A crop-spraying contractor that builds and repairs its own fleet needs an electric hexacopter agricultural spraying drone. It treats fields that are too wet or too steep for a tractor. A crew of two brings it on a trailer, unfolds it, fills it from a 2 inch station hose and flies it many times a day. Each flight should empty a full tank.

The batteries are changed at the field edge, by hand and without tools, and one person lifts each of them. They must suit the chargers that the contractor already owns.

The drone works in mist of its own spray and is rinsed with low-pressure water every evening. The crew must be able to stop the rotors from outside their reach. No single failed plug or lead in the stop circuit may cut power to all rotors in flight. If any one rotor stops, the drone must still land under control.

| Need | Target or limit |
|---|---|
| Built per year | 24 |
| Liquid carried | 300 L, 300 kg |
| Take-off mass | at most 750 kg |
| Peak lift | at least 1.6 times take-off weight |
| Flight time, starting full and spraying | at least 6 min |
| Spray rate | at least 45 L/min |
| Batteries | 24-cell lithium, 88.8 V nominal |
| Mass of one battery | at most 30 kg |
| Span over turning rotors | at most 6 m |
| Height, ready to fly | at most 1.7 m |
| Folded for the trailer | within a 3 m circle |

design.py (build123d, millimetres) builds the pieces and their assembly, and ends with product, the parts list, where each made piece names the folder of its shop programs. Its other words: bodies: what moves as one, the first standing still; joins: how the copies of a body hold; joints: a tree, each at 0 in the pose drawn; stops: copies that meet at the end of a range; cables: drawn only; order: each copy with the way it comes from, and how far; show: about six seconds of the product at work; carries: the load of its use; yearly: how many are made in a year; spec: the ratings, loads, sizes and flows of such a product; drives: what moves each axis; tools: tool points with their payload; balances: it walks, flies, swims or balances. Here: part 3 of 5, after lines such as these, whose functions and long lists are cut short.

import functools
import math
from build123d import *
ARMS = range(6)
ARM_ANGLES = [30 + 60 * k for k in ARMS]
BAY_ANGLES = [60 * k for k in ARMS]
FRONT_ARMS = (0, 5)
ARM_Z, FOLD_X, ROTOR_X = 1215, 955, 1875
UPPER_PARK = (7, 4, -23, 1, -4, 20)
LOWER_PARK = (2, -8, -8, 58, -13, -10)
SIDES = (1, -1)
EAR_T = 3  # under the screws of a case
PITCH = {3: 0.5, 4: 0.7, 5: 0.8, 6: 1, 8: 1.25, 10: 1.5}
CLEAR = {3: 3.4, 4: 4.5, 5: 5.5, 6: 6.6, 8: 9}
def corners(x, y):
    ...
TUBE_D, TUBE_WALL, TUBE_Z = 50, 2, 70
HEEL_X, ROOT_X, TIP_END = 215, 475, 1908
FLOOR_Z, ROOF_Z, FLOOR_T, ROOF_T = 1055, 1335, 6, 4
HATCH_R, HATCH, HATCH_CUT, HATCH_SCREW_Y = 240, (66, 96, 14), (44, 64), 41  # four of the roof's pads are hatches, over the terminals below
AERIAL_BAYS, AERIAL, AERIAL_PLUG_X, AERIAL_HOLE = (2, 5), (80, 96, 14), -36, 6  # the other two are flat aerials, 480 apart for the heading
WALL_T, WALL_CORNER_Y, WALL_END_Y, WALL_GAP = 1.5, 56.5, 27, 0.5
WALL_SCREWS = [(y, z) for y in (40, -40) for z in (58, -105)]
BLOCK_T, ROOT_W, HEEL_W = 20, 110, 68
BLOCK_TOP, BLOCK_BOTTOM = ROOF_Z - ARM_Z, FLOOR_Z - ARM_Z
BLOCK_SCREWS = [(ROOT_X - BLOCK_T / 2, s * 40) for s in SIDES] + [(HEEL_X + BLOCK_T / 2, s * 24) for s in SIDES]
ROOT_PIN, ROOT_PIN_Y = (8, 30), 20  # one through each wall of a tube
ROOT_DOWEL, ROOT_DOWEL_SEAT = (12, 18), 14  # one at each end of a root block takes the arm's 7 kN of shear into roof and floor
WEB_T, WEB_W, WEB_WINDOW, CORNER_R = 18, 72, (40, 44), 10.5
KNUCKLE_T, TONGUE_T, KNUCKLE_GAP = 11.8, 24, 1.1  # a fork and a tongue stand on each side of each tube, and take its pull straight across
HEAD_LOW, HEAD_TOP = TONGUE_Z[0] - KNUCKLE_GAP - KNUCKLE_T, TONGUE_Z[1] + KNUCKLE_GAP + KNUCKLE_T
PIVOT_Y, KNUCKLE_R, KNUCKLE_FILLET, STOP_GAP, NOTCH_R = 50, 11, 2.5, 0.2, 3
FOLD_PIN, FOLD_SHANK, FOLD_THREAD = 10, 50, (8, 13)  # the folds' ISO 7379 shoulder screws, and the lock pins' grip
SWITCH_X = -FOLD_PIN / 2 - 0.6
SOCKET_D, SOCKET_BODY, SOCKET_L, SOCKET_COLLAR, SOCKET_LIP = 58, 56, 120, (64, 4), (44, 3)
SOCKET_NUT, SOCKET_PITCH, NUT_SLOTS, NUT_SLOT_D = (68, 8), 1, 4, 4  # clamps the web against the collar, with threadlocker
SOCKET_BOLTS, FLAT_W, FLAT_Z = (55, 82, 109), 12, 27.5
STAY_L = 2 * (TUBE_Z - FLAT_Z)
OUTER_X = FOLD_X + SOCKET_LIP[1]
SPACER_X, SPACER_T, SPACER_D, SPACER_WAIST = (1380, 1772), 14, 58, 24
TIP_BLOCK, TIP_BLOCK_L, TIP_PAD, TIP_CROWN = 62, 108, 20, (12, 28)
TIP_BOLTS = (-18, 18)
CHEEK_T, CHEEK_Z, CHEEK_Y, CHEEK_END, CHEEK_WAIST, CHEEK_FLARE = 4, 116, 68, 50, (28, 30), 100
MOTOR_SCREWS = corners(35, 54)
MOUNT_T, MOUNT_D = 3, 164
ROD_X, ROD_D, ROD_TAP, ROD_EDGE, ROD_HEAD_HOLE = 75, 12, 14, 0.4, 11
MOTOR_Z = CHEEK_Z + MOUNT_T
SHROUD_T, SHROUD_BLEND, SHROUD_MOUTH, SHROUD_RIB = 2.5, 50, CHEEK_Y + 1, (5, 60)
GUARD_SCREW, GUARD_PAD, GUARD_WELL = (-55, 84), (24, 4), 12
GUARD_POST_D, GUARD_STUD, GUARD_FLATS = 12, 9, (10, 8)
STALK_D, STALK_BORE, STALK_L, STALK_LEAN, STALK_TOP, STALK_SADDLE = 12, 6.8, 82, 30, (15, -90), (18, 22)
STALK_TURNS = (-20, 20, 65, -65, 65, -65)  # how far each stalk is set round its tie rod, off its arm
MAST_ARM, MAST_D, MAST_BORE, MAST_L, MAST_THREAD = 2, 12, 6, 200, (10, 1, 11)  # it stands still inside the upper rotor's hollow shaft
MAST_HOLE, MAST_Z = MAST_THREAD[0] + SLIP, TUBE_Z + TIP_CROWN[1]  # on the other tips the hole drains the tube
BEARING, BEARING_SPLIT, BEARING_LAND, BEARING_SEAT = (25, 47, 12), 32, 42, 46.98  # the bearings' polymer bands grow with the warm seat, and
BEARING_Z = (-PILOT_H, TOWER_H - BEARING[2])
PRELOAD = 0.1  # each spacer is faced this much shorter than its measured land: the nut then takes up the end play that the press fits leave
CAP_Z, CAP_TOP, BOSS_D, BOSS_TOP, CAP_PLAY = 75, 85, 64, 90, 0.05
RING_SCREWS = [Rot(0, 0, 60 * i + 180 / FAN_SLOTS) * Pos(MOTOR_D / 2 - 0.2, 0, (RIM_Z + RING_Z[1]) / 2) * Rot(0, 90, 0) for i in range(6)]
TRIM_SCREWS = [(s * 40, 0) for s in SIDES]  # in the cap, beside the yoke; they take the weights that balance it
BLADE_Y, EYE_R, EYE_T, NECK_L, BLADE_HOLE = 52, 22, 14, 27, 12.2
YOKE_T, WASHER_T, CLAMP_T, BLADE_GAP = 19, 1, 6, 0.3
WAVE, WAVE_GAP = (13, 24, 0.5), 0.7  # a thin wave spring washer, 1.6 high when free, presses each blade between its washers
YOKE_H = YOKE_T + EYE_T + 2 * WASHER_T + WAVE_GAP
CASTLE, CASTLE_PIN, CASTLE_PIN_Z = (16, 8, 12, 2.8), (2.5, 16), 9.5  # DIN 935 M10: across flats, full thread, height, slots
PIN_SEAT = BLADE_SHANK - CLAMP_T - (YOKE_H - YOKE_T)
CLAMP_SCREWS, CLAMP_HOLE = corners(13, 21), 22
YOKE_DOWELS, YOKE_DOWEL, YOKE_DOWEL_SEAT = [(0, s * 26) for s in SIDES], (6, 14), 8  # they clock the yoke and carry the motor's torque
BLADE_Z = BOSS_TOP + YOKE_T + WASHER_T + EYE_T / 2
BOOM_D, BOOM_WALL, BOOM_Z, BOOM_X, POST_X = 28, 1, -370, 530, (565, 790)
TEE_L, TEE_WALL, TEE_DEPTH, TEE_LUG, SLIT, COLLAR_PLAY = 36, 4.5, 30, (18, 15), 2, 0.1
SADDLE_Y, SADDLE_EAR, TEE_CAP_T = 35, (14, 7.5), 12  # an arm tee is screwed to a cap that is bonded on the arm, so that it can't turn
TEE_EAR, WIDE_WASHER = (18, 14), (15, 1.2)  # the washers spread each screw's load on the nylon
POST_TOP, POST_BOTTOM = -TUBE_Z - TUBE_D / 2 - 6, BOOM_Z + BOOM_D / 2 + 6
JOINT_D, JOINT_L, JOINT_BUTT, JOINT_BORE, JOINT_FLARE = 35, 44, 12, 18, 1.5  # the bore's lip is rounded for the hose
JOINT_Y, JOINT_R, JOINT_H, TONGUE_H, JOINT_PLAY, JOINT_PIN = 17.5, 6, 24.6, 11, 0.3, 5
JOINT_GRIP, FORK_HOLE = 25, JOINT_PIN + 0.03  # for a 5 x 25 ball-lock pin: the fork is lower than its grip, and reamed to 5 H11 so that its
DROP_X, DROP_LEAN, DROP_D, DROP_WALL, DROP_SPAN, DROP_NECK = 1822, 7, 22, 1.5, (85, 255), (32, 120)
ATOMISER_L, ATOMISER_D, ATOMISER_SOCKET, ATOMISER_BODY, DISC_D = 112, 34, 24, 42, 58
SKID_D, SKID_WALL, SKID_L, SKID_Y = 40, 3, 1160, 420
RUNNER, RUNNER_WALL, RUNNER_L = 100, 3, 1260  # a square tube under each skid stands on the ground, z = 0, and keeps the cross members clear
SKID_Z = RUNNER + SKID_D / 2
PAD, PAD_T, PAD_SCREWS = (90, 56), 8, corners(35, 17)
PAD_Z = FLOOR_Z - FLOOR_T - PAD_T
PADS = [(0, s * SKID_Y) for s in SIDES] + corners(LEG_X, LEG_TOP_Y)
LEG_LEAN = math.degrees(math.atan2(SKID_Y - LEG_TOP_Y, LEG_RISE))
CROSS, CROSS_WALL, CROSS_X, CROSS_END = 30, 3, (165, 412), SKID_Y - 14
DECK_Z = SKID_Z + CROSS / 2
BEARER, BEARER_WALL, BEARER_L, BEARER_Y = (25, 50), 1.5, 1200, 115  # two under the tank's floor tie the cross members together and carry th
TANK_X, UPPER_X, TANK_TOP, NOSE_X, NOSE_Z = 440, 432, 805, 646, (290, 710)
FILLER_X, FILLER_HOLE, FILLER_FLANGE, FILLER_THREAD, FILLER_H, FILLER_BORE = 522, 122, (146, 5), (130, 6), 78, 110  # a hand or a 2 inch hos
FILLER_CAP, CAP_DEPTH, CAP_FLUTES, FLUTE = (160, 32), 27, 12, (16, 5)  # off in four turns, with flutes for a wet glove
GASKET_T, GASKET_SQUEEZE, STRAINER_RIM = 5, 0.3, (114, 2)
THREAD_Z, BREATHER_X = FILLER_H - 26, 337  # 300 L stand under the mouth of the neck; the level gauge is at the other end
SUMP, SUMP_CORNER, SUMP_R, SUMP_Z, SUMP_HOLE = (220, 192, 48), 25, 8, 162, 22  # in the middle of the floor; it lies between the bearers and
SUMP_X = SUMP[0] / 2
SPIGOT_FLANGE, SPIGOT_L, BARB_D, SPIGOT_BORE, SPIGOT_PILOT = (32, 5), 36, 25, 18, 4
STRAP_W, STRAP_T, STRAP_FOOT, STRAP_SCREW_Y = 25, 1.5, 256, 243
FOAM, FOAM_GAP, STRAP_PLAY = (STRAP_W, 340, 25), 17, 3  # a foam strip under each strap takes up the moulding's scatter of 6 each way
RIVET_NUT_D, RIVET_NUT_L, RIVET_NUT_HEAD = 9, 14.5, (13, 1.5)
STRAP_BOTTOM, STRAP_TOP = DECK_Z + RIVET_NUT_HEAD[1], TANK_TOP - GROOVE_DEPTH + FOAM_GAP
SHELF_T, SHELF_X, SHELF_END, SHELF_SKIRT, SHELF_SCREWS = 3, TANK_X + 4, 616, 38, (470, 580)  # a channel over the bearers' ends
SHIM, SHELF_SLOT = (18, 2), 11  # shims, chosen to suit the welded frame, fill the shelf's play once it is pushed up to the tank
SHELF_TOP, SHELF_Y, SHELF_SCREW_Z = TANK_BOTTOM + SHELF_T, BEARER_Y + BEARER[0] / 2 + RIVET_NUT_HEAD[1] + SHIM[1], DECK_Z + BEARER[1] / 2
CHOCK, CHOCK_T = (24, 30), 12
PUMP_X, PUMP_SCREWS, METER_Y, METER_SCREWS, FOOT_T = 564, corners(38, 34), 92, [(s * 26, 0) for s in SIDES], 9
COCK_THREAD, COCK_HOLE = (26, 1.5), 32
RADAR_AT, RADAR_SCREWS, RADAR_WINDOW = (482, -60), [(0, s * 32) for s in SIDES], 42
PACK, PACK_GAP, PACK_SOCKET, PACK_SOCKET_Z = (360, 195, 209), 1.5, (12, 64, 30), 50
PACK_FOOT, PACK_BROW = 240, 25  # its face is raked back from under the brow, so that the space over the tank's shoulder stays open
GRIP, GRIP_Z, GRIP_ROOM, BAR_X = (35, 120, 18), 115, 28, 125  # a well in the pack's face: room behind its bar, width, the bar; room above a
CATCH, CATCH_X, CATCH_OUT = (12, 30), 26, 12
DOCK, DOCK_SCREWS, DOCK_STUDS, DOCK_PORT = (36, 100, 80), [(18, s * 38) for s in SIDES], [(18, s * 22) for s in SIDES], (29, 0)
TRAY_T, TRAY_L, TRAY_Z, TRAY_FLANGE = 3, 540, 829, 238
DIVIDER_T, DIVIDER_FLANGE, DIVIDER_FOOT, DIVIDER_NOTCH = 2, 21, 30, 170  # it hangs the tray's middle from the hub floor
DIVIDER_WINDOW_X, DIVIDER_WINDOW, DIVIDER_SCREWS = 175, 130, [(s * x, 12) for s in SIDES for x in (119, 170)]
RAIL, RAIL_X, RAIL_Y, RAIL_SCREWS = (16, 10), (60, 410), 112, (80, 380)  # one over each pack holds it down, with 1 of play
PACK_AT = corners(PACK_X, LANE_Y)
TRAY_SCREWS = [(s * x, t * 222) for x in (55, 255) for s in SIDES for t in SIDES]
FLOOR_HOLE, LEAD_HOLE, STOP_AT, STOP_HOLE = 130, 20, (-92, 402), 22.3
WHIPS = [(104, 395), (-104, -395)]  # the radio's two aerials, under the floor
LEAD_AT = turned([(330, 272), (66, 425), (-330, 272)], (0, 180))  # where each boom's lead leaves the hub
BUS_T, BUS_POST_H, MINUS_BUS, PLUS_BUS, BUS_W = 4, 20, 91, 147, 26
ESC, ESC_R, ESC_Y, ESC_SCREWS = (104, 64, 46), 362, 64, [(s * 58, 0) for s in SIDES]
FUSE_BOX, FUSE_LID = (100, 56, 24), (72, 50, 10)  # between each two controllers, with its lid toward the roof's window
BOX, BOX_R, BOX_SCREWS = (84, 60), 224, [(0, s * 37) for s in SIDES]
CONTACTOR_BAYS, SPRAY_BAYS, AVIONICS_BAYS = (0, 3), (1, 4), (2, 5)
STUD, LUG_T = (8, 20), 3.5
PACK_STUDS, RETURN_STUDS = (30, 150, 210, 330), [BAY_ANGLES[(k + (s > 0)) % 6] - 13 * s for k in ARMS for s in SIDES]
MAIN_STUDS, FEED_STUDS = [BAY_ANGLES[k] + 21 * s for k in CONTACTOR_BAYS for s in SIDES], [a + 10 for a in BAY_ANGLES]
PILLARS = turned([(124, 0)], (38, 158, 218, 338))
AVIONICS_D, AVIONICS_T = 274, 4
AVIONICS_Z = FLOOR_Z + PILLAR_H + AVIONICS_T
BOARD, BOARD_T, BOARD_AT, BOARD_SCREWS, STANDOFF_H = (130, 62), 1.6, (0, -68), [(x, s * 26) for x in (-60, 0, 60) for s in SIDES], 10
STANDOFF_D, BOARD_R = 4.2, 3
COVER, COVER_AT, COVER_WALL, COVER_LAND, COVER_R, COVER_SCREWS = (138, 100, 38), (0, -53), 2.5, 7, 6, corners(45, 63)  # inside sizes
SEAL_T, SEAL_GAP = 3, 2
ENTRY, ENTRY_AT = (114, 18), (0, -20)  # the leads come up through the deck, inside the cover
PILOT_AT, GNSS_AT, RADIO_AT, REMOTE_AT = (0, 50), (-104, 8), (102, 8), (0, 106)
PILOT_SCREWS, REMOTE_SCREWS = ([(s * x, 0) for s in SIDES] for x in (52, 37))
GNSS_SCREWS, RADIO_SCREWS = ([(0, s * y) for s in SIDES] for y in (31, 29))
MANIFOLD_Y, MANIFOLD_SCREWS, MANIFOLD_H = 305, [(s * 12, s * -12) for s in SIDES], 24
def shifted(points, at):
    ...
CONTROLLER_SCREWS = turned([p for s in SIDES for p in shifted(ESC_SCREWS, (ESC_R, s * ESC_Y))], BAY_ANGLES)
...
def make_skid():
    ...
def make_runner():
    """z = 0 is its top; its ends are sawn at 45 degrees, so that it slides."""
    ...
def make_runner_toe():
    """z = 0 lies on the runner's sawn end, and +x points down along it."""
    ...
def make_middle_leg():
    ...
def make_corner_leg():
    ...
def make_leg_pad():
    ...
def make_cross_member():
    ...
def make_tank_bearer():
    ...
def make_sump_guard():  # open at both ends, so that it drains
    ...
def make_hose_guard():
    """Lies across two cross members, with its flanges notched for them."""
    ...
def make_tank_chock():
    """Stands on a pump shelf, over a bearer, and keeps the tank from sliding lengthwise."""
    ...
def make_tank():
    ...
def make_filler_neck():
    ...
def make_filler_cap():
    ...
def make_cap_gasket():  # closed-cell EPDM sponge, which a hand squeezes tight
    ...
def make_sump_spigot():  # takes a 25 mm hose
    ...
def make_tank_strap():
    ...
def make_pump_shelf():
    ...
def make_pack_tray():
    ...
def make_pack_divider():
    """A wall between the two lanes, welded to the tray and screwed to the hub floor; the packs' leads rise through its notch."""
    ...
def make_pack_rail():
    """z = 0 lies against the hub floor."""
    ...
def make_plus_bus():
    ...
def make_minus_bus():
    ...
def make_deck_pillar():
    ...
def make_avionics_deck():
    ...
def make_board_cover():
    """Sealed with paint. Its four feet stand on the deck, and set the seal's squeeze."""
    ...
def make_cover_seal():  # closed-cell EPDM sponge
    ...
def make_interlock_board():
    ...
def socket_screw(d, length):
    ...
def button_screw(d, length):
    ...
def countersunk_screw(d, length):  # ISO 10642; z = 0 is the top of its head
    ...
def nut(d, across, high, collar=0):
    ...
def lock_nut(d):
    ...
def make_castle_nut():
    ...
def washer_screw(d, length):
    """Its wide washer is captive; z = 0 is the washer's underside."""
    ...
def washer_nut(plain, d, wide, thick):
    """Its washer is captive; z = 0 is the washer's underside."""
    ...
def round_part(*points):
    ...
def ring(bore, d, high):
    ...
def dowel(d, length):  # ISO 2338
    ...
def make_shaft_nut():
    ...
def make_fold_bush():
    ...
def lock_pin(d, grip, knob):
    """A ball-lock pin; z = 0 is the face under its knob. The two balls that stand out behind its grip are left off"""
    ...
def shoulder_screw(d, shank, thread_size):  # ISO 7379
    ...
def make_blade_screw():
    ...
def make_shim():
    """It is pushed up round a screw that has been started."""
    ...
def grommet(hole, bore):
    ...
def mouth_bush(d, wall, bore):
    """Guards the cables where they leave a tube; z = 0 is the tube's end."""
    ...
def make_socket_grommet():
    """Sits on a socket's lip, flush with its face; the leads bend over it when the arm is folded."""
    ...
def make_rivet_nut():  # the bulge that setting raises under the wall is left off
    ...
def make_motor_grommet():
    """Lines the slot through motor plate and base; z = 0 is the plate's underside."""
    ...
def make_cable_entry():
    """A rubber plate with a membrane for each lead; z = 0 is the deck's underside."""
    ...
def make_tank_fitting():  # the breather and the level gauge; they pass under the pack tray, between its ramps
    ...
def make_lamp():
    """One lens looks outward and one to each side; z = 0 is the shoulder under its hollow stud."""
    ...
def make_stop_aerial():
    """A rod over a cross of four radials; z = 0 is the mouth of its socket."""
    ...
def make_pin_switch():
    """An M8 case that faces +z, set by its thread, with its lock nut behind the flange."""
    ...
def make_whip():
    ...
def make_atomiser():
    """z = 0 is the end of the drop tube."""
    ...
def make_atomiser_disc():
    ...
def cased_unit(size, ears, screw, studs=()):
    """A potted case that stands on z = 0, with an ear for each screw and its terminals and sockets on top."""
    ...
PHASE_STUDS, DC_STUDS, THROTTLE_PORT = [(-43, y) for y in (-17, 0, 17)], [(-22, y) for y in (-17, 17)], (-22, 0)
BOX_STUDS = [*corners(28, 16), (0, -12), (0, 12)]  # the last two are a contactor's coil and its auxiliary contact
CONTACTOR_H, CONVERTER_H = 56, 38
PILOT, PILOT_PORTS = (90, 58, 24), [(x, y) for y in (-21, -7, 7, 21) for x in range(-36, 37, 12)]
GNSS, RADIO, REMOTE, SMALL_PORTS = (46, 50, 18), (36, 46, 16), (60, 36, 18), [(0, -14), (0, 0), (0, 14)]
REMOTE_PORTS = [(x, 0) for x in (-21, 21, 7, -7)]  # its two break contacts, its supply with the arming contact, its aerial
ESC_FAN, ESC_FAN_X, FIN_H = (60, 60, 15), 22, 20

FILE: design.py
def make_speed_controller():
    """Its own fan draws air from the roof's window and blows it through the fins, toward the wall's slots. The impeller is left off"""
    fan_top = ESC[2] + FIN_H + ESC_FAN[2]
    with BuildPart() as unit:
        add(cased_unit(ESC, ESC_SCREWS, 4, [*PHASE_STUDS, *DC_STUDS, THROTTLE_PORT]))
        with Locations((ESC_FAN_X, 0, fan_top)):
            Box(*ESC_FAN[:2], FIN_H + ESC_FAN[2], align=DOWN)
            Cylinder(ESC_FAN[0] / 2 - 3, ESC_FAN[2], align=DOWN, mode=Mode.SUBTRACT)
            Cylinder(14, ESC_FAN[2], align=DOWN)
        with Locations((ESC_FAN_X, 0, ESC[2] + FIN_H)), GridLocations(0, 8, 1, 7):
            Box(ESC_FAN[0], 5, FIN_H + 14, align=DOWN, mode=Mode.SUBTRACT)
    return unit.part


FUSE_STUDS = [(-42, y) for y in (0, -18, 18)]


def make_fuse_box():
    """Its lid lifts off by hand, with the leads left in place; it is drawn shut"""
    with BuildPart() as box:
        add(cased_unit(FUSE_BOX, ESC_SCREWS, 4, FUSE_STUDS))
        with BuildSketch(top(FUSE_BOX[2])):
            with Locations(((FUSE_BOX[0] - FUSE_LID[0]) / 2 - 3, 0)):
                RectangleRounded(*FUSE_LID[:2], 4)
        extrude(amount=FUSE_LID[2], taper=6)
    return box.part


def make_aerial():
    with BuildPart() as aerial:
        add(roof_pad(AERIAL, 8))
        with Locations((AERIAL_PLUG_X, 0)):
            Cylinder(AERIAL_HOLE / 2 - 0.2, ROOF_T + 6, align=DOWN)
    return aerial.part


def make_bus_post():
    return round_part((0, -6), (6, -6), (6, 0), (20, 0), (20, BUS_POST_H), (6, BUS_POST_H), (6, BUS_POST_H - 11), (0, BUS_POST_H - 11))


def make_bus_stud():
    """z = 0 is the ring's underside."""
    d, length = STUD
    return round_part((0, -2), (d + 4, -2), (d + 4, 0), (d + 0.04, 0), (d + 0.04, BUS_T), (d, BUS_T), (d, length), (0, length))


PACK_D, MAIN_D, POWER_D, LUG_H = 15, 13, 10, 28  # leads of 70, 50 and 25 mm2


def lug_reach(d):
    return 12 + d / 2


def lug(d):
    """A right-angle lug for a lead of that diameter, which stands toward +x."""
    with BuildPart() as piece:
        with BuildSketch():
            Circle(9)
            SlotCenterPoint((lug_reach(d) / 2, 0), (lug_reach(d), 0), d)
        extrude(amount=LUG_T)
        with Locations((lug_reach(d), 0)):
            Cylinder(d / 2, LUG_H, align=UP)
        bores(top(LUG_T), ORIGIN, STUD[0] + 0.4, LUG_T)
    return piece.part


def dock_nose(play):
    """The outline of a dock's plug; its two cut corners key it."""
    with BuildSketch(Plane.YZ) as outline:
        with Locations((0, PACK_SOCKET_Z)):
            nose = Rectangle(PACK_SOCKET[1] + 2 * play, PACK_SOCKET[2] + 2 * play)
        chamfer(nose.vertices().group_by(Axis.Y)[-1], 7)
    return outline.sketch


def make_pack_dock():
    """Two stand back to back in the middle of each lane, and stop the packs. The plug floats, and its taper finds the socket."""
    with BuildPart() as dock:
        Box(*DOCK, align=(Align.MIN, Align.CENTER, Align.MIN))
        extrude(dock_nose(0).moved(Pos(DOCK[0], 0)), amount=PACK_SOCKET[0], dir=(1, 0, 0))
        chamfer(dock.faces().sort_by(Axis.X)[-1].edges(), 2.5)
        with Locations(*[(x, y, DOCK[2]) for x, y in DOCK_STUDS]):
            Cylinder(8, 4, align=UP)
        with Locations((*DOCK_PORT, DOCK[2])):  # the pack's own monitor reports through it
            Cylinder(5, 4, align=UP)
        bores(bottom(0), DOCK_SCREWS, 6, 12)
    return dock.part


TRIGGER, TRIGGER_ARM, CATCH_LIFT = (90, 8), 12, CATCH_OUT + 1
BAR_Z = GRIP_Z + TRIGGER[1] + CATCH_LIFT


def make_battery_pack():
    """12.5 L for 4 kWh, with its case, socket, switch, fuse and monitor. Its socket is at -x, its handle and catch at +x."""
    (room, wide, bar), end, high = GRIP, PACK[0] / 2, PACK[2]
    with BuildPart() as pack:
        with BuildSketch(Plane.XZ):
            Polygon((-end, 0), (PACK_FOOT - end, 0), (end, high - PACK_BROW), (end, high), (-end, high), align=None)
        extrude(amount=PACK[1] / 2, both=True)
        fillet(pack.edges(), 8)
        with BuildSketch(Plane.YZ.offset(BAR_X - bar / 2 - room)):
            with Locations((0, (GRIP_Z + BAR_Z + bar) / 2)):
                RectangleRounded(wide, BAR_Z + bar - GRIP_Z + 2 * GRIP_ROOM, 10)
        extrude(amount=end, mode=Mode.SUBTRACT)
        with BuildSketch(Plane.XZ):
            with Locations((BAR_X, BAR_Z + bar / 2)):
                RectangleRounded(bar, bar, 5)
        extrude(amount=wide / 2, both=True)
        with Locations((CATCH_X, 0)):
            Box(CATCH[0] + 0.4, CATCH[1] + 0.4, BAR_Z, align=UP, mode=Mode.SUBTRACT)
        with Locations((CATCH_X, 0, GRIP_Z)):
            Box(BAR_X - CATCH_X, TRIGGER_ARM + 0.4, BAR_Z - GRIP_Z, align=(Align.MIN, Align.CENTER, Align.MIN), mode=Mode.SUBTRACT)
        extrude(dock_nose(0.5).moved(Pos(-PACK[0] / 2, 0)), amount=PACK_SOCKET[0] + 2, dir=(1, 0, 0), mode=Mode.SUBTRACT)
    return pack.part


def make_pack_catch():
    """A sprung bolt whose bevel rides up the ramp; the hand that closes round the handle lifts it by the trigger under the bar."""
    inner, outer, high = CATCH_X - CATCH[0] / 2, CATCH_X + CATCH[0] / 2, GRIP_Z + TRIGGER[1]
    with BuildPart() as catch:
        with BuildSketch(Plane.XZ):
            Polygon((inner, 1), (outer - 1, -CATCH_OUT), (outer, -CATCH_OUT), (outer, high), (inner, high), align=None)
        extrude(amount=CATCH[1] / 2, both=True)
        with Locations(((CATCH_X + BAR_X) / 2, 0, GRIP_Z)):
            Box(BAR_X - CATCH_X, TRIGGER_ARM, TRIGGER[1], align=UP)
        with BuildSketch(Plane.XZ):
            with Locations((BAR_X, GRIP_Z + TRIGGER[1] / 2)):
                SlotOverall(GRIP[2], TRIGGER[1])
        extrude(amount=TRIGGER[0] / 2, both=True)
    return catch.part


PORT_Z, PUMP_PORT, METER_PORT, METER_H, RADAR_H, FOOT_TAP = 40, 48, 35, 58, 22, 8


def footed_unit(size, foot, screws):
    """A case on a foot, which is tapped from below."""
    with BuildPart() as unit:
        for outline, high in ((size[:2], size[2]), (foot, FOOT_T)):
            with BuildSketch():
                RectangleRounded(*outline, 5)
            extrude(amount=high)
        bores(bottom(0), screws, 5, FOOT_TAP)
    return unit.part

def make_pump():
    """Its inlet is underneath."""
    with BuildPart() as pump:
        add(footed_unit((84, 52, 30), (92, 84), PUMP_SCREWS))
        with BuildSketch(side(-26)):
            with Locations((0, 44)):
                RectangleRounded(84, 86, 16)
        extrude(amount=-52)
        with Locations((0, 0, 46)):
            Cylinder(30, 135, rotation=(90, 0, 0), align=UP)
        with Locations((0, 0, PORT_Z)):
            Cylinder(8, PUMP_PORT, rotation=(-90, 0, 0), align=UP)
        bores(bottom(0), ORIGIN, COCK_THREAD[0], 16)
    return pump.part


def make_flow_meter():
    with BuildPart() as meter:
        add(footed_unit((38, 46, METER_H), (64, 20), METER_SCREWS))
        with Locations((0, 0, PORT_Z)):
            Cylinder(8, 2 * METER_PORT, rotation=(90, 0, 0))
    return meter.part


COCK_BARB, COCK_NECK, COCK_SIDE = 58, SHELF_TOP - SUMP_Z, 24


def make_cock():
    """Joins the sump (-x) to the pump (+z), shuts it off, or drains it (+x)."""
    with BuildPart() as cock:
        Cylinder(18, 2 * COCK_SIDE, rotation=(90, 0, 0))
        Cylinder(BARB_D / 2, COCK_BARB, rotation=(0, -90, 0), align=UP)
        Cylinder(BARB_D / 2, 44, rotation=(0, 90, 0), align=UP)
        Cylinder(COCK_HOLE / 2 - 1, COCK_NECK, align=UP)
        Cylinder(COCK_THREAD[0] / 2, COCK_NECK + 13, align=UP)
        bores(Plane.YZ.offset(44), ORIGIN, SPIGOT_BORE, 20)
        bores(side(-COCK_SIDE), ORIGIN, 10.1, 14)
    return cock.part


def make_cock_handle():
    with BuildPart() as handle:
        with BuildSketch(side(-COCK_SIDE)):
            SlotOverall(42, 12)
        extrude(amount=16)
        with BuildSketch(side(-COCK_SIDE)):
            Circle(5)
        extrude(amount=-13)
    return handle.part


def make_manifold():
    """z = 0 is its mounting face; the inlet points along z."""
    with BuildPart() as manifold:
        Box(40, 40, MANIFOLD_H, align=UP)
        Cylinder(8, MANIFOLD_H + 18, align=UP)
        with Locations((0, 0, 18)):
            Cylinder(4, 76, rotation=(0, 90, 0))
            Cylinder(4, 38, rotation=(90, 0, 0), align=UP)
        bores(top(MANIFOLD_H), [(x, -y) for x, y in MANIFOLD_SCREWS], CLEAR[5], MANIFOLD_H)
    return manifold.part


STOP_THREAD, STOP_L = (22, 1.5), 38


def make_stop_button():
    d = STOP_THREAD[0]
    return round_part((0, -30), (30, -30), (38, -24), (38, -16), (20, -14), (20, -8), (28, -8), (28, 0), (d, 0), (d, 14), (d - 3, 14), (d - 3, STOP_L), (0, STOP_L))


def make_skid_plug():
    """Its head stands proud of the tube, but for a flat toward the runner, at +x."""
    grip, head = SKID_D - 2 * SKID_WALL + 0.8, SKID_D + 5
    with BuildPart() as plug:
        revolve(half_section((0, -16), (grip - 3, -16), (grip, -13), (grip, 0), (head, 0), (head, 9), (head - 5, 12), (0, 12)), Axis.Z)
        split(bisect_by=Plane.YZ.offset(SKID_D / 2), keep=Keep.BOTTOM)
    return plug.part


def make_strainer():
    d, (rim, t) = FILLER_BORE - 1, STRAINER_RIM
    return round_part((0, -120), (d, -120), (d, 0), (rim, 0), (rim, t), (d - 2, t), (d - 2, -119), (0, -119))


# ---------------------------------------------------------------- places

FLIP = Rot(180, 0, 0)
ALONG_X, ALONG_Y = Rot(0, 90, 0), Rot(-90, 0, 0)  # these turn +z to +x and to +y
MOTORS = [(k, s) for k in ARMS for s in SIDES]  # s: 1 above, -1 below
ENDS = (Rot(0, 0, 0), Rot(0, 0, 180))


def arm(k, x=0, y=0, z=0):
    return Rot(0, 0, ARM_ANGLES[k]) * Pos(x, y, ARM_Z + z)


def bay(k, x=0, y=0, z=0):
    return Rot(0, 0, BAY_ANGLES[k % 6]) * Pos(x, y, FLOOR_Z + z)


def either(s):
    return Rot(0, 0, 0) if s > 0 else FLIP


def half(k, end, z=0):
    """The frame of the inner (0) or outer (1) half of a fold."""
    return arm(k, FOLD_X, 0, z) * ENDS[end]


def tip(k, s):
    return arm(k, ROTOR_X) * either(s)


def motor(k, s, z=0):
    return tip(k, s) * Pos(0, 0, MOTOR_Z + z)


def stalk_seat(k):
    """Where a lamp's stalk sits on its tie rod."""
    return tip(k, 1) * Pos(ROD_X, 0) * Rot(0, 0, STALK_TURNS[k])


def park(k, s):
    return (UPPER_PARK if s > 0 else LOWER_PARK)[k]


def spin(k, s):
    """1 for anticlockwise from above: the rotors of a pair turn opposite ways, and so do neighbours."""
    return s * (-1) ** k


def rotor(k, s, z=0):
    return motor(k, s, z) * Rot(0, 0, s * park(k, s))


def blade(k, s, t):
    return arm(k, ROTOR_X, 0, s * (MOTOR_Z + BLADE_Z)) * Rot(0, 0, park(k, s)) * Pos(0, t * BLADE_Y) * ENDS[1]


def drop(k, depth=0):
    return arm(k, DROP_X, 0, BOOM_Z) * DROP * Pos(0, 0, -depth)


def controller(k, s):
    """Each motor's controller stands in the bay beside its arm."""
    return bay(k + (s > 0), ESC_R, -s * ESC_Y)


def on(place, points, z=0):
    return [place * Pos(x, y, z) for x, y in points]


def clamp_screws(k):
    """The middles of a boom's three clamp lugs, with z along the screw."""
    return [place * ALONG_Y for place in (*[arm(k, x, 0, BOOM_Z - lug_z(BOOM_D)) for x in POST_X], arm(k, DROP_X + BRACKET_LUG_X, 0, BOOM_Z + lug_z(BOOM_D)))]


def leg_place(x, s, lean):
    return Pos(x, s * SKID_Y, SKID_Z) * ENDS[s < 0] * Rot(lean, 0, 0) * Location(Plane((0, 0, 0), (0, 0, 1), (1, 0, 0)))


CORNER_LEGS = [leg_place(x, math.copysign(1, y), LEG_LEAN) for x, y in PADS[2:]]
FLOOR, UNDER = Pos(0, 0, FLOOR_Z), Pos(0, 0, FLOOR_Z - FLOOR_T)
AVIONICS = Pos(0, 0, AVIONICS_Z)
BOARD_PLACE = Pos(*BOARD_AT, AVIONICS_Z - AVIONICS_T + STANDOFF_H)
FILLER = Pos(FILLER_X, 0, NOSE_Z[1])
LID_Z = FILLER_H + (1 - GASKET_SQUEEZE) * GASKET_T - CAP_DEPTH
SHELVES = [end * Pos(0, 0, SHELF_TOP) for end in ENDS]
MANIFOLDS = [end * UNDER * Pos(0, MANIFOLD_Y) * FLIP for end in ENDS]
GUARDS = [(k, s) for k in FRONT_ARMS for s in SIDES]
SADDLES = [arm(k, x, 0, -TUBE_Z) for k in ARMS for x in POST_X]
STRAP_FEET = [end * Pos(CROSS_X[0], s * STRAP_SCREW_Y) for end in ENDS for s in SIDES]
SOCKETS = [half(k, end, z) * Rot(0, -90, 0) for k in ARMS for end in (0, 1) for _, z in TUBES]
SHELF_NUTS = [end * Pos(x, s * (BEARER_Y + BEARER[0] / 2), SHELF_SCREW_Z) * either(s) * ALONG_Y for end in ENDS for s in SIDES for x in SHELF_SCREWS]
COCKS = [end * Pos(PUMP_X, 0, SUMP_Z) for end in ENDS]
PACKS = [Pos(x, y, TRAY_Z) * ENDS[x < 0] for x, y in PACK_AT]
DOCKS = [Pos(0, y, TRAY_Z) * ENDS[x < 0] for x, y in PACK_AT]
RAILS = [Pos(0, y, FLOOR_Z - FLOOR_T) * ENDS[x < 0] for x, y in corners(1, RAIL_Y)]
MAST = arm(MAST_ARM, ROTOR_X, 0, MAST_Z)
COVER_PLACE = AVIONICS * Pos(*COVER_AT)
ROOF_TOP = ROOF_Z + ROOF_T


def lugs(radius, angles):
    return [Rot(0, 0, a) * FLOOR * Pos(radius, 0, BUS_POST_H + BUS_T) for a in angles]


PACK_LUGS, RETURN_LUGS, MAIN_LUGS, FEED_LUGS = lugs(MINUS_BUS, PACK_STUDS), lugs(MINUS_BUS, RETURN_STUDS), lugs(PLUS_BUS, MAIN_STUDS), lugs(PLUS_BUS, FEED_STUDS)
TERMINALS = PACK_LUGS + RETURN_LUGS + MAIN_LUGS + FEED_LUGS


if __name__ == "__main__":
    roof, floor, hub_wall, root_block, heel_block = make_roof(), make_floor(), make_hub_wall(), make_root_block(), make_heel_block()
    inner_tube, outer_tube, fold_half, tube_socket = make_inner_tube(), make_outer_tube(), make_fold_half(), make_tube_socket()
    tube_spacer, tip_block, tip_cheek, motor_plate, tie_rod = make_tube_spacer(), make_tip_block(), make_tip_cheek(), make_motor_plate(), make_tie_rod()
    socket_stay, upper_shroud, lower_shroud, guard_post = make_socket_stay(), make_upper_shroud(), make_lower_shroud(), make_guard_post()
    fold_bush, pin_switch, lamp_stalk, lamp = make_fold_bush(), make_pin_switch(), make_lamp_stalk(), make_lamp()
    socket_nut, fold_pin = make_socket_nut(), shoulder_screw(FOLD_PIN, FOLD_SHANK, FOLD_THREAD)
    motor_base, stator, magnet_ring, rotor_cap, rotor_shaft = make_motor_base(), make_stator(), make_magnet_ring(), make_rotor_cap(), make_rotor_shaft()
    bearing_spacer, blade_yoke, clamp_plate, blade_screw = make_bearing_spacer(), make_blade_yoke(), make_clamp_plate(), make_blade_screw()
    castle_nut, castle_pin, sunk_screw = make_castle_nut(), ring(1.5, *CASTLE_PIN), functools.cache(countersunk_screw)
    left_blade, right_blade, blade_washer, wave_washer = make_left_blade(), make_right_blade(), ring(BLADE_HOLE, 38, WASHER_T), ring(*WAVE)
    outer_ring, inner_ring = ring(BEARING_SPLIT + 0.1, *BEARING[1:]), ring(BEARING[0], BEARING_SPLIT, BEARING[2])
    inner_boom, outer_boom, boom_post, drop_tube = make_inner_boom(), make_outer_boom(), make_boom_post(), make_drop_tube()
    arm_tee, tee_cap, boom_tee, boom_knuckle, nozzle_bracket = make_arm_tee(), make_tee_cap(), make_boom_tee(), make_boom_knuckle(), make_nozzle_bracket()
    atomiser, atomiser_disc = make_atomiser(), make_atomiser_disc()
    skid, middle_leg, corner_leg, leg_pad, cross_member = make_skid(), make_middle_leg(), make_corner_leg(), make_leg_pad(), make_cross_member()
    runner, runner_toe = make_runner(), make_runner_toe()
    skid_plug, tank_chock, sump_spigot, tank_strap, pump_shelf = make_skid_plug(), make_tank_chock(), make_sump_spigot(), make_tank_strap(), make_pump_shelf()
    pump, flow_meter, manifold, battery_pack = make_pump(), make_flow_meter(), make_manifold(), make_battery_pack()
    speed_controller, fuse_box, bus_post, deck_pillar = make_speed_controller(), make_fuse_box(), make_bus_post(), make_deck_pillar()
    contactor, converter = (cased_unit((*BOX, high), BOX_SCREWS, 5, BOX_STUDS[:studs]) for high, studs in ((CONTACTOR_H, 6), (CONVERTER_H, 4)))
    lead_grommet, standoff = grommet(LEAD_HOLE, LEAD_HOLE - 4), ring(3, STANDOFF_D, STANDOFF_H)
    tube_bush, boom_bush, rivet_nut = mouth_bush(TUBE_D, TUBE_WALL, 43.5), mouth_bush(BOOM_D, BOOM_WALL, 21), make_rivet_nut()
    socket_grommet, motor_grommet, bolt_guard, tip_insert = make_socket_grommet(), make_motor_grommet(), make_bolt_guard(), make_tip_insert()
    hatch, aerial, whip, hose_guard, shim, pack_rail = make_hatch(), make_aerial(), make_whip(), make_hose_guard(), make_shim(), make_pack_rail()
    tank_bearer, tank_fitting, cock, cock_handle = make_tank_bearer(), make_tank_fitting(), make_cock(), make_cock_handle()
    pack_dock, pack_catch, bus_stud, stud_nut = make_pack_dock(), make_pack_catch(), make_bus_stud(), washer_nut(nut(8, 13, 6.8), 8, 17, 2)
    pack_lug, feed_lug, return_lug = lug(PACK_D), lug(MAIN_D), lug(POWER_D)
    root_pin, root_dowel, yoke_dowel = dowel(*ROOT_PIN), dowel(*ROOT_DOWEL), dowel(*YOKE_DOWEL)
    clamp_screw, clamp_nut = washer_screw(5, 25), washer_nut(lock_nut(5), 5, *WIDE_WASHER)
    strap_foam = Box(*FOAM, align=DOWN)
    arm_lock, boom_lock, shaft_nut = lock_pin(FOLD_PIN, FOLD_SHANK, 20), lock_pin(JOINT_PIN, JOINT_GRIP, 12), make_shaft_nut()
    cap_screw, button, nylock = functools.cache(socket_screw), functools.cache(button_screw), functools.cache(lock_nut)
    assembly = Compound(children=[
        *[Pos(-SKID_L / 2, s * SKID_Y, SKID_Z) * skid for s in SIDES],  # Skid
        *[Pos(0, s * SKID_Y, RUNNER) * runner for s in SIDES],  # Runner
        *[end * Pos((RUNNER_L - RUNNER) / 2, s * SKID_Y, RUNNER / 2) * Rot(0, 135, 0) * runner_toe for end in ENDS for s in SIDES],  # Runner toe
        *[end * Pos(x, 0, SKID_Z) * cross_member for end in ENDS for x in CROSS_X],  # Cross member
        *[end * Pos(0, -BEARER_Y, SHELF_SCREW_Z) * tank_bearer for end in ENDS],  # Tank bearer
        Location() * make_sump_guard(),  # Sump guard-1
        *[end * hose_guard for end in ENDS],  # Hose guard
        *[leg_place(0, s, 0) * middle_leg for s in SIDES],  # Middle leg
        *[place * corner_leg for place in CORNER_LEGS],  # Corner leg
        *[Pos(x, y, PAD_Z) * leg_pad for x, y in PADS],  # Leg pad
        *[shelf * Pos(SHELF_X, s * BEARER_Y + CHOCK_T / 2) * Location(Plane.XZ) * tank_chock for shelf in SHELVES for s in SIDES],  # Tank chock
        *[end * Pos(SKID_L / 2, s * SKID_Y, SKID_Z) * ALONG_X * skid_plug for end in ENDS for s in SIDES],  # Skid plug
        Location() * make_tank(),  # Tank-1
        FILLER * make_filler_neck(),  # Filler neck-1
        Pos(BREATHER_X, 0, TANK_TOP) * tank_fitting,  # Breather-1
        Pos(-BREATHER_X, 0, TANK_TOP) * tank_fitting,  # Level gauge-1
        FILLER * Pos(0, 0, FILLER_H - STRAINER_RIM[1]) * make_strainer(),  # Strainer-1
        FILLER * Pos(0, 0, LID_Z) * make_filler_cap(),  # Filler cap-1
        FILLER * Pos(0, 0, LID_Z + CAP_DEPTH - GASKET_T) * make_cap_gasket(),  # Cap gasket-1
        *[end * Pos(SUMP_X, 0, SUMP_Z) * ALONG_X * sump_spigot for end in ENDS],  # Sump spigot
        *[end * Pos(CROSS_X[0], 0, 0) * tank_strap for end in ENDS],  # Tank strap
        *[end * Pos(CROSS_X[0], 0, STRAP_TOP) * strap_foam for end in ENDS],  # Strap foam
        *[place * rivet_nut for place in [foot * Pos(0, 0, DECK_Z) for foot in STRAP_FEET] + SHELF_NUTS],  # Rivet nut
        *[foot * Pos(0, 0, STRAP_BOTTOM + STRAP_T) * cap_screw(6, 16) for foot in STRAP_FEET],  # Strap screw
        *[end * pump_shelf for end in ENDS],  # Pump shelf
        *[place * Pos(0, 0, RIVET_NUT_HEAD[1]) * Rot(0, 0, 180 * ((place * Pos(0, 1)).position.Z > SHELF_SCREW_Z)) * shim for place in SHELF_NUTS],  # Shelf shim
        *[place * Pos(0, 0, RIVET_NUT_HEAD[1] + SHIM[1] + SHELF_T) * cap_screw(6, 20) for place in SHELF_NUTS],  # Shelf screw
        *[shelf * Pos(PUMP_X, 0) * pump for shelf in SHELVES],  # Pump
        *[shelf * Pos(PUMP_X, METER_Y) * flow_meter for shelf in SHELVES],  # Flow meter
        *[place * FLIP * cap_screw(5, 10) for shelf in SHELVES for place in on(shelf, SHELF_HOLES[:6], -SHELF_T)],  # Pump screw
        *[place * cock for place in COCKS],  # Drain cock
        *[place * cock_handle for place in COCKS],  # Cock handle
        SHELVES[0] * Pos(*RADAR_AT) * footed_unit((54, 54, RADAR_H), (54, 76), RADAR_SCREWS),  # Height radar-1
        *[place * FLIP * cap_screw(5, 10) for place in on(SHELVES[0], SHELF_HOLES[6:], -SHELF_T)],  # Radar screw
        UNDER * floor,  # Floor-1
        *[place * cap_screw(6, 14) for at in PADS for place in on(FLOOR, shifted(PAD_SCREWS, at))],  # Pad screw
        Location() * make_pack_tray(),  # Pack tray-1
        *[place * FLIP * cap_screw(6, 20) for place in on(UNDER, TRAY_SCREWS, -TRAY_T)],  # Tray screw
        *[place * nylock(6) for place in on(FLOOR, TRAY_SCREWS)],  # Tray nut
        Location() * make_pack_divider(),  # Pack divider-1
        *[place * FLIP * button(6, 8) for place in on(UNDER, DIVIDER_SCREWS, -DIVIDER_T)],  # Divider screw
        *[place * pack_rail for place in RAILS],  # Pack rail
        *[place * FLIP * sunk_screw(4, 16) for place in on(UNDER, RAIL_HOLES, 0.5 - RAIL[1])],  # Rail screw
        *[place * pack_dock for place in DOCKS],  # Pack dock
        *[ear * FLIP * cap_screw(6, 14) for place in DOCKS for ear in on(place, DOCK_SCREWS, -TRAY_T)],  # Dock screw
        *[place * battery_pack for place in PACKS],  # Battery pack
        *[place * pack_catch for place in PACKS],  # Pack catch
        UNDER * grommet(FLOOR_HOLE, FLOOR_HOLE - 6),  # Floor grommet-1
        *[place * lead_grommet for place in on(UNDER, LEAD_AT)],  # Lead grommet
        UNDER * Pos(*STOP_AT) * make_stop_button(),  # Stop button-1
        FLOOR * Pos(*STOP_AT) * nut(STOP_THREAD[0], 27, 5),  # Stop button nut-1
        *[place * whip for place in on(UNDER, WHIPS)],  # Whip aerial
        *[place * nylock(6) for place in on(FLOOR, WHIPS)],  # Whip nut
        *[place * manifold for place in MANIFOLDS],  # Manifold
        *[place * Pos(x, -y, MANIFOLD_H) * cap_screw(5, 30) for place in MANIFOLDS for x, y in MANIFOLD_SCREWS],  # Manifold screw
        *[controller(k, s) * speed_controller for k, s in MOTORS],  # Speed controller
        *[place * cap_screw(4, 8) for place in on(FLOOR, CONTROLLER_SCREWS, EAR_T)],  # Controller screw
        *[bay(k, ESC_R) * fuse_box for k in ARMS],  # Fuse box
        *[place * cap_screw(4, 8) for place in on(FLOOR, FUSE_SCREWS, EAR_T)],  # Fuse screw
        *[bay(k, BOX_R) * contactor for k in CONTACTOR_BAYS],  # Contactor
        *[bay(k, BOX_R) * converter for k in SPRAY_BAYS],  # Spray converter
        *[bay(k, BOX_R) * converter for k in AVIONICS_BAYS],  # Avionics converter
        *[place * cap_screw(5, 8) for place in on(FLOOR, FLOOR_TAPS[5][:12], EAR_T)],  # Box screw
        *[place * bus_post for place in on(FLOOR, BUS_POSTS)],  # Bus post
        FLOOR * Pos(0, 0, BUS_POST_H) * make_minus_bus(),  # Minus bus-1
        FLOOR * Pos(0, 0, BUS_POST_H) * make_plus_bus(),  # Plus bus-1
        *[place * cap_screw(6, 12) for place in on(FLOOR, BUS_POSTS, BUS_POST_H + BUS_T)],  # Bus screw
        *[place * Pos(0, 0, -BUS_T) * bus_stud for place in TERMINALS],  # Bus stud
        *[place * pack_lug for place in PACK_LUGS + MAIN_LUGS],  # Pack lug
        *[place * feed_lug for place in FEED_LUGS],  # Feed lug
        *[place * return_lug for place in RETURN_LUGS],  # Return lug
        *[place * Pos(0, 0, LUG_T) * stud_nut for place in TERMINALS],  # Stud nut
        *[place * deck_pillar for place in on(FLOOR, PILLARS)],  # Deck pillar
        *[place * FLIP * cap_screw(6, 14) for place in on(UNDER, PILLARS)],  # Pillar screw
        AVIONICS * Pos(0, 0, -AVIONICS_T) * make_avionics_deck(),  # Avionics deck-1
        *[place * cap_screw(6, 12) for place in on(AVIONICS, PILLARS)],  # Deck screw
        AVIONICS * Pos(*PILOT_AT) * cased_unit(PILOT, PILOT_SCREWS, 4, PILOT_PORTS),  # Flight controller-1
        AVIONICS * Pos(*GNSS_AT) * cased_unit(GNSS, GNSS_SCREWS, 4, SMALL_PORTS),  # Satellite receiver-1
        AVIONICS * Pos(*RADIO_AT) * cased_unit(RADIO, RADIO_SCREWS, 4, SMALL_PORTS),  # Radio-1
        AVIONICS * Pos(*REMOTE_AT) * cased_unit(REMOTE, REMOTE_SCREWS, 4, REMOTE_PORTS),  # Remote stop-1
        *[place * cap_screw(4, 8) for place in on(AVIONICS, AVIONICS_TAPS, EAR_T)],  # Avionics screw
        *[place * standoff for place in on(BOARD_PLACE, BOARD_SCREWS, -STANDOFF_H)],  # Standoff
        BOARD_PLACE * make_interlock_board(),  # Interlock board-1
        *[place * cap_screw(3, 6) for place in on(BOARD_PLACE, BOARD_SCREWS, BOARD_T)],  # Board screw
        AVIONICS * Pos(*ENTRY_AT, -AVIONICS_T) * make_cable_entry(),  # Cable entry-1
        COVER_PLACE * make_cover_seal(),  # Cover seal-1
        COVER_PLACE * make_board_cover(),  # Board cover-1
        *[place * cap_screw(4, 12) for place in on(AVIONICS, COVER_TAPS, SEAL_GAP + 4)],  # Cover screw
        *[bay(k, 0, 0, ARM_Z - FLOOR_Z) * hub_wall for k in ARMS],  # Hub wall
        *[arm(k, ROOT_X + WALL_T, y, z) * ALONG_X * button(5, 12) for k in ARMS for y, z in WALL_SCREWS],  # Wall screw
        Pos(0, 0, ROOF_Z) * roof,  # Roof-1
        *[arm(k, x, y, BLOCK_TOP + ROOF_T) * button(8, 20) for k in ARMS for x, y in BLOCK_SCREWS],  # Roof screw
        *[arm(k, x, y, BLOCK_BOTTOM - FLOOR_T) * FLIP * button(8, 20) for k in ARMS for x, y in BLOCK_SCREWS],  # Floor screw
        *[Rot(0, 0, a) * Pos(HATCH_R, 0, ROOF_TOP) * hatch for a in HATCH_ANGLES],  # Hatch
        *[Rot(0, 0, a) * Pos(HATCH_R, 0, ROOF_TOP) * aerial for a in AERIAL_ANGLES],  # Satellite aerial
        *[Pos(x, y, ROOF_TOP + EAR_T) * cap_screw(4, 8) for x, y in ROOF_TAPS],  # Hatch screw
        *[arm(k, ROOT_X - BLOCK_T) * root_block for k in ARMS],  # Root block
        *[arm(k, ROOT_X - BLOCK_T / 2, s * ROOT_PIN_Y, z) * either(s) * ALONG_Y * root_pin for k in ARMS for s in SIDES for _, z in TUBES],  # Root pin
        *[arm(k, ROOT_X - BLOCK_T / 2, 0, z) * either(s) * Pos(0, 0, -ROOT_DOWEL_SEAT) * root_dowel for k in ARMS for s, z in zip(SIDES, (BLOCK_TOP, BLOCK_BOTTOM))],  # Root dowel
        *[arm(k, HEEL_X) * heel_block for k in ARMS],  # Heel block
        *[arm(k, HEEL_X + BLOCK_T / 2, s * HEEL_W / 2, z) * either(s) * ALONG_Y * cap_screw(8, 14) for k in ARMS for s in SIDES for _, z in TUBES],  # Heel screw
        *[arm(k, HEEL_X, 0, z) * inner_tube for k in ARMS for _, z in TUBES],  # Inner tube
        *[arm(k, OUTER_X, 0, z) * outer_tube for k in ARMS for _, z in TUBES],  # Outer tube
        *[arm(k, x, 0, z) * Rot(0, turn, 0) * tube_bush for k in ARMS for x, turn in ((HEEL_X, -90), (TIP_END, 90)) for _, z in TUBES],  # Tube bush
        *[arm(k, ROTOR_X, 0, z) * ALONG_Y * tip_insert for k in ARMS for _, z in TUBES],  # Tip insert
        *[half(k, end, z) * bolt_guard for k in ARMS for end in (0, 1) for _, z in TUBES],  # Bolt guard
        *[half(k, end) * fold_half for k in ARMS for end in (0, 1)],  # Fold half
        *[place * tube_socket for place in SOCKETS],  # Tube socket
        *[place * Pos(0, 0, WEB_T) * socket_nut for place in SOCKETS],  # Socket nut
        *[place * socket_grommet for place in SOCKETS],  # Socket grommet

        *[half(k, end, -STAY_L / 2) * Pos(-x, 0) * socket_stay for k in ARMS for end in (0, 1) for x in SOCKET_BOLTS],  # Socket stay
        *[half(k, end) * either(s) * Pos(-x, 0, TUBE_Z + FLAT_Z) * cap_screw(6, 65) for k in ARMS for end in (0, 1) for s in SIDES for x in SOCKET_BOLTS],  # Socket bolt
        *[half(k, end, z) * Pos(0, -PIVOT_Y) * either(s) * Pos(0, 0, TONGUE_T / 2) * fold_bush for k in ARMS for end in (0, 1) for _, z in TUBES for s in SIDES],  # Fold bush
        *[arm(k, FOLD_X, PIVOT_Y) * either(s) * Pos(0, 0, HEAD_TOP) * fold_pin for k in ARMS for s in SIDES],  # Fold pin
        *[arm(k, FOLD_X, PIVOT_Y) * either(s) * Pos(0, 0, HEAD_TOP - FOLD_SHANK) * FLIP * nylock(FOLD_THREAD[0]) for k in ARMS for s in SIDES],  # Fold nut
        *[arm(k, FOLD_X, -PIVOT_Y) * either(s) * Pos(0, 0, HEAD_TOP) * arm_lock for k in ARMS for s in SIDES],  # Arm lock pin
        *[arm(k, FOLD_X + SWITCH_X, y, z) * ALONG_X * pin_switch for k in ARMS for y, z in SWITCHES],  # Pin switch
        *[arm(k, x - SPACER_T / 2) * Location(Plane.YZ) * tube_spacer for k in ARMS for x in SPACER_X],  # Tube spacer
        *[tip(k, s) * Pos(0, 0, TUBE_Z) * tip_block for k, s in MOTORS],  # Tip block
        *[tip(k, s) * tip_cheek for k, s in MOTORS],  # Tip cheek
        *[arm(k, ROTOR_X + x, TIP_BLOCK / 2 + CHEEK_T, z) * ALONG_Y * cap_screw(8, 80) for k in ARMS for x in TIP_BOLTS for _, z in TUBES],  # Tip bolt
        *[arm(k, ROTOR_X + x, -TIP_BLOCK / 2 - CHEEK_T, z) * FLIP * ALONG_Y * nylock(8) for k in ARMS for x in TIP_BOLTS for _, z in TUBES],  # Tip nut
        *[motor(k, s, -MOUNT_T) * motor_plate for k, s in MOTORS],  # Motor plate
        *[arm(k, ROTOR_X + ROD_X, 0, -CHEEK_Z) * tie_rod for k in ARMS],  # Tie rod
        *[motor(k, s) * Pos(ROD_X, 0) * cap_screw(6, 12) for k, s in MOTORS],  # Rod screw
        *[stalk_seat(k) * lamp_stalk for k in ARMS],  # Lamp stalk
        *[stalk_seat(k) * STALK * Pos(0, 0, -STALK_L) * Rot(0, 0, -STALK_TURNS[k]) * lamp for k in ARMS],  # Lamp
        MAST * make_aerial_mast(),  # Aerial mast-1
        MAST * Pos(0, 0, -2 * TIP_CROWN[1]) * FLIP * nut(MAST_THREAD[0], 16, 5),  # Mast nut-1
        MAST * Pos(0, 0, MAST_L) * make_stop_aerial(),  # Stop aerial-1
        *[tip(k, 1) * upper_shroud for k in FRONT_ARMS],  # Upper shroud
        *[tip(k, -1) * lower_shroud for k in FRONT_ARMS],  # Lower shroud
        *[tip(k, s) * Pos(GUARD_SCREW[0], t * TIP_BLOCK / 2, GUARD_SCREW[1]) * either(t) * ALONG_Y * guard_post for k, s in GUARDS for t in SIDES],  # Guard post
        *[tip(k, s) * Pos(GUARD_SCREW[0], t * (SHROUD_MOUTH + GUARD_PAD[1]), GUARD_SCREW[1]) * either(t) * ALONG_Y * button(6, 16) for k, s in GUARDS for t in SIDES],  # Guard screw
        *[motor(k, s) * motor_base for k, s in MOTORS],  # Motor base
        *[place * FLIP * cap_screw(8, 16) for k, s in MOTORS for place in on(motor(k, s), MOTOR_SCREWS, -MOUNT_T - CHEEK_T)],  # Motor screw
        *[motor(k, s, -MOUNT_T) * motor_grommet for k, s in MOTORS],  # Motor grommet
        *[motor(k, s) * stator for k, s in MOTORS],  # Stator
        *[motor(k, s, z) * outer_ring for k, s in MOTORS for z in BEARING_Z],  # Bearing outer ring
        *[motor(k, s, z) * inner_ring for k, s in MOTORS for z in (BEARING_Z[0] + PRELOAD, BEARING_Z[1])],  # Bearing inner ring
        *[motor(k, s, BEARING_Z[1] - SLEEVE_L) * bearing_spacer for k, s in MOTORS],  # Bearing spacer
        *[rotor(k, s) * rotor_shaft for k, s in MOTORS],  # Rotor shaft
        *[rotor(k, s, BEARING_Z[0] + PRELOAD) * FLIP * shaft_nut for k, s in MOTORS],  # Shaft nut
        *[rotor(k, s) * rotor_cap for k, s in MOTORS],  # Rotor cap
        *[rotor(k, s) * magnet_ring for k, s in MOTORS],  # Magnet ring
        *[rotor(k, s) * place * sunk_screw(4, 10) for k, s in MOTORS for place in RING_SCREWS],  # Ring screw
        *[place * button(4, 6) for k, s in MOTORS for place in on(rotor(k, s), TRIM_SCREWS, CAP_TOP)],  # Trim screw
        *[place * yoke_dowel for k, s in MOTORS for place in on(rotor(k, s), YOKE_DOWELS, BOSS_TOP - YOKE_DOWEL_SEAT)],  # Yoke dowel
        *[rotor(k, s, BOSS_TOP) * blade_yoke for k, s in MOTORS],  # Blade yoke
        *[rotor(k, s, BOSS_TOP + YOKE_H) * clamp_plate for k, s in MOTORS],  # Clamp plate
        *[place * cap_screw(6, 55) for k, s in MOTORS for place in on(rotor(k, s), CLAMP_SCREWS, BOSS_TOP + YOKE_H + CLAMP_T)],  # Yoke screw
        *[place * blade_screw for k, s in MOTORS for place in on(rotor(k, s), PIVOTS, BOSS_TOP + YOKE_H + CLAMP_T)],  # Blade screw
        *[place * FLIP * castle_nut for k, s in MOTORS for place in on(rotor(k, s), PIVOTS, BOSS_TOP + YOKE_T - PIN_SEAT)],  # Blade nut
        *[place * ALONG_Y * Pos(0, 0, -CASTLE_PIN[1] / 2) * castle_pin for k, s in MOTORS for place in on(rotor(k, s), PIVOTS, BOSS_TOP + YOKE_T - PIN_SEAT - CASTLE_PIN_Z)],  # Blade pin
        *[place * blade_washer for k, s in MOTORS for z in (YOKE_T, YOKE_H - WAVE_GAP - WASHER_T) for place in on(rotor(k, s), PIVOTS, BOSS_TOP + z)],  # Blade washer
        *[place * wave_washer for k, s in MOTORS for place in on(rotor(k, s), PIVOTS, BOSS_TOP + YOKE_H - WAVE_GAP)],  # Wave washer
        *[blade(k, s, t) * left_blade for k, s in MOTORS if spin(k, s) > 0 for t in SIDES],  # Left blade
        *[blade(k, s, t) * right_blade for k, s in MOTORS if spin(k, s) < 0 for t in SIDES],  # Right blade
        *[place * arm_tee for place in SADDLES],  # Arm tee
        *[place * Pos(-TEE_CAP_T / 2, 0) * Location(Plane.YZ) * tee_cap for place in SADDLES],  # Tee cap
        *[ear * clamp_screw for place in SADDLES for ear in on(place * FLIP, SADDLE_SCREWS, TEE_EAR[1])],  # Tee screw
        *[arm(k, x, 0, POST_TOP) * ALONG_X * boom_post for k in ARMS for x in POST_X],  # Boom post
        *[arm(k, x, 0, BOOM_Z) * FLIP * boom_tee for k in ARMS for x in POST_X],  # Boom tee
        *[place * Pos(0, 0, TEE_LUG[1] / 2) * clamp_screw for k in ARMS for place in clamp_screws(k)],  # Clamp screw
        *[place * FLIP * Pos(0, 0, TEE_LUG[1] / 2) * clamp_nut for k in ARMS for place in clamp_screws(k)],  # Clamp nut
        *[arm(k, BOOM_X, 0, BOOM_Z) * inner_boom for k in ARMS],  # Inner boom
        *[arm(k, BOOM_X, 0, BOOM_Z) * Rot(0, -90, 0) * boom_bush for k in ARMS],  # Boom bush
        *[half(k, end, BOOM_Z) * boom_knuckle for k in ARMS for end in (0, 1)],  # Boom knuckle
        *[arm(k, FOLD_X, JOINT_Y, BOOM_Z + JOINT_H / 2) * cap_screw(JOINT_PIN, 35) for k in ARMS],  # Boom bolt
        *[arm(k, FOLD_X, JOINT_Y, BOOM_Z - JOINT_H / 2) * FLIP * nylock(JOINT_PIN) for k in ARMS],  # Boom nut
        *[arm(k, FOLD_X, -JOINT_Y, BOOM_Z + JOINT_H / 2) * boom_lock for k in ARMS],  # Boom lock pin
        *[arm(k, FOLD_X + JOINT_BUTT, 0, BOOM_Z) * outer_boom for k in ARMS],  # Outer boom
        *[arm(k, DROP_X, 0, BOOM_Z) * nozzle_bracket for k in ARMS],  # Nozzle bracket
        *[drop(k, DROP_SPAN[0]) * ALONG_X * drop_tube for k in ARMS],  # Drop tube
        *[drop(k, DROP_SPAN[1]) * atomiser for k in ARMS],  # Atomiser
        *[drop(k, DROP_SPAN[1]) * atomiser_disc for k in ARMS],  # Atomiser disc
        *[drop(k, DROP_SPAN[1] - ATOMISER_SOCKET / 2) * Pos(ATOMISER_D / 2, 0) * ALONG_X * button(5, 8) for k in ARMS],  # Atomiser screw
    ])

# ---------------------------------------------------------------- product

BLACK, GRAPHITE, FRAME_PAINT, NYLON = "#1f2023 anodised aluminium", "#2e3034 anodised aluminium", "#2e3034 paint", "#222326 plastic"
PLATE, SHEET, STRONG = "aluminium 6061-T6", "aluminium 5052-H32", "aluminium 7075-T6"
OUTRUNNER = "frameless outrunner motor 170 x 64, 48 mm stack, 42 poles, 34 rpm/V, 88.8 V, 56 N m rated, 100 N m peak, with 8 mm bullet sockets"
BALL_BEARING = "sealed ball bearing 6005, C3, expansion-compensating (EC) for an aluminium seat, to 120 C"
ATOMISER = "centrifugal atomiser with brushless motor and anti-drip valve, 48 V 300 W, 9 L/min, IP66, CAN"
BLADE = "folding propeller blade for a 64 inch rotor, {} hand, carbon and epoxy, steel-bushed 12 mm eye, rated 2600 rpm, sold in balanced pairs"
PACK_NAME = "slide-in lithium battery pack 24S 88.8 V 46 Ah 20 C, with switch, fuse, protection board, thermistor, CAN monitor, handle and sprung catch"
COCK = "three-way ball cock with drain, 25 mm barbs, FKM seats"
X, Y, Z = Vector(1, 0, 0), Vector(0, 1, 0), Vector(0, 0, 1)


def at(place, x=0, y=0, z=0):
    return (place * Pos(x, y, z)).position


def thread(male, d, start, end, pitch=None):
    return {"male": male, "d": d, "pitch": pitch or PITCH[d], "from": start, "to": end}


def shoulder_thread(shank, size):
    return [thread(True, size[0], (0, 0, -shank), (0, 0, -shank - size[1]))]


WASHER_SCREW, WASHER_THREAD = "socket screw M5 x 25 with a captive 15 mm washer", [thread(True, 5, (0, 0, 0), (0, 0, WIDE_WASHER[1] - 25))]


def taps(points, d, depth):
    """Holes tapped from below."""
    return [thread(False, d, (x, y, 0), (x, y, depth)) for x, y in points]


def made(material, finish, *names, **more):
    return {name: {"folder": name.lower().replace(" ", "_"), "material": material, "finish": finish, **more} for name in names}


def standard(size, *names, finish="stainless steel"):
    return {name: {"bought": size, "finish": finish} for name in names}


def unit(name, sold_as, grams, finish=NYLON, material="PA6-GF30", **more):
    return {name: {"bought": sold_as, "grams": grams, "finish": finish, "material": material, **more}}


pieces = {
    **made(PLATE, "#6d7078 anodised aluminium", "Roof"),
    **made(PLATE, GRAPHITE, "Floor", "Inner tube", "Outer tube", "Bolt guard", "Tip insert", "Inner boom", "Outer boom", "Boom post", "Drop tube"),
    **made(PLATE, GRAPHITE, "Tube spacer", "Root block", "Heel block", "Motor plate", "Tie rod", "Motor base", "Rotor cap", "Socket stay", "Deck pillar", "Avionics deck"),
    **made(PLATE, FRAME_PAINT, "Skid", "Runner", "Runner toe", "Middle leg", "Corner leg", "Cross member", "Tank bearer", "Leg pad", "Tank chock"),
    **made(SHEET, FRAME_PAINT, "Pump shelf", "Sump guard", "Hose guard"),
    **made(PLATE, GRAPHITE, "Tube socket", threads=[thread(True, SOCKET_D, (0, 0, SOCKET_THREAD[1]), (0, 0, WEB_T), SOCKET_PITCH)]),
    **made(PLATE, GRAPHITE, "Socket nut", threads=[thread(False, SOCKET_D, (0, 0, 0), (0, 0, SOCKET_NUT[1]), SOCKET_PITCH)]),
    **made(PLATE, GRAPHITE, "Guard post", threads=[thread(True, 6, (0, 0, 0), (0, 0, -GUARD_STUD))]),
    **made("aluminium 6063-T6", BLACK, "Tip block", threads=[thread(False, 6, *[(GUARD_SCREW[0], s * y, GUARD_SCREW[1] - TUBE_Z) for y in (TIP_BLOCK / 2, TIP_BLOCK / 2 - 10)]) for s in SIDES]),
    **made(PLATE, BLACK, "Tee cap"),
    **made(PLATE, "aluminium", "Bearing spacer"),
    **made(STRONG, GRAPHITE, "Fold half"),
    **made(STRONG, "#55585f anodised aluminium", "Blade yoke", "Clamp plate"),
    **made(SHEET, "#3b3c3f anodised aluminium", "Hub wall"),
    **made(SHEET, BLACK, "Pack tray", "Pack divider"),
    **made(SHEET, "aluminium", "Tip cheek"),
    **made("ASA", "#7d7e7c paint", "Upper shroud", "Lower shroud", inside="#17181a plastic"),
    **made("PA12", "#a9a7a2 plastic", "Lamp stalk"),
    **made("stainless steel 304", "stainless steel", "Aerial mast",
           threads=[thread(True, MAST_THREAD[0], (0, 0, z), (0, 0, z + s * MAST_THREAD[2]), MAST_THREAD[1]) for z, s in ((mast_outside()[0][1], 1), (mast_outside()[-1][1], -1))]),
    **made("stainless steel 304", FRAME_PAINT, "Tank strap"),
    **made("alloy steel 42CrMo4", "zinc steel", "Rotor shaft"),
    **made("PA12", NYLON, "Arm tee", "Boom tee", "Boom knuckle", "Nozzle bracket", "Board cover"),
    **made("PA12", "#555962 paint", "Hatch"),
    **made("HDPE", NYLON, "Pack rail"),
    **made("HDPE", "#1a1f2c plastic", "Tank", "Sump spigot"),
    **made("HDPE", "#1a1f2c plastic", "Filler neck", threads=[thread(True, FILLER_THREAD[0], (0, 0, FILLER_H), (0, 0, THREAD_Z), FILLER_THREAD[1])]),
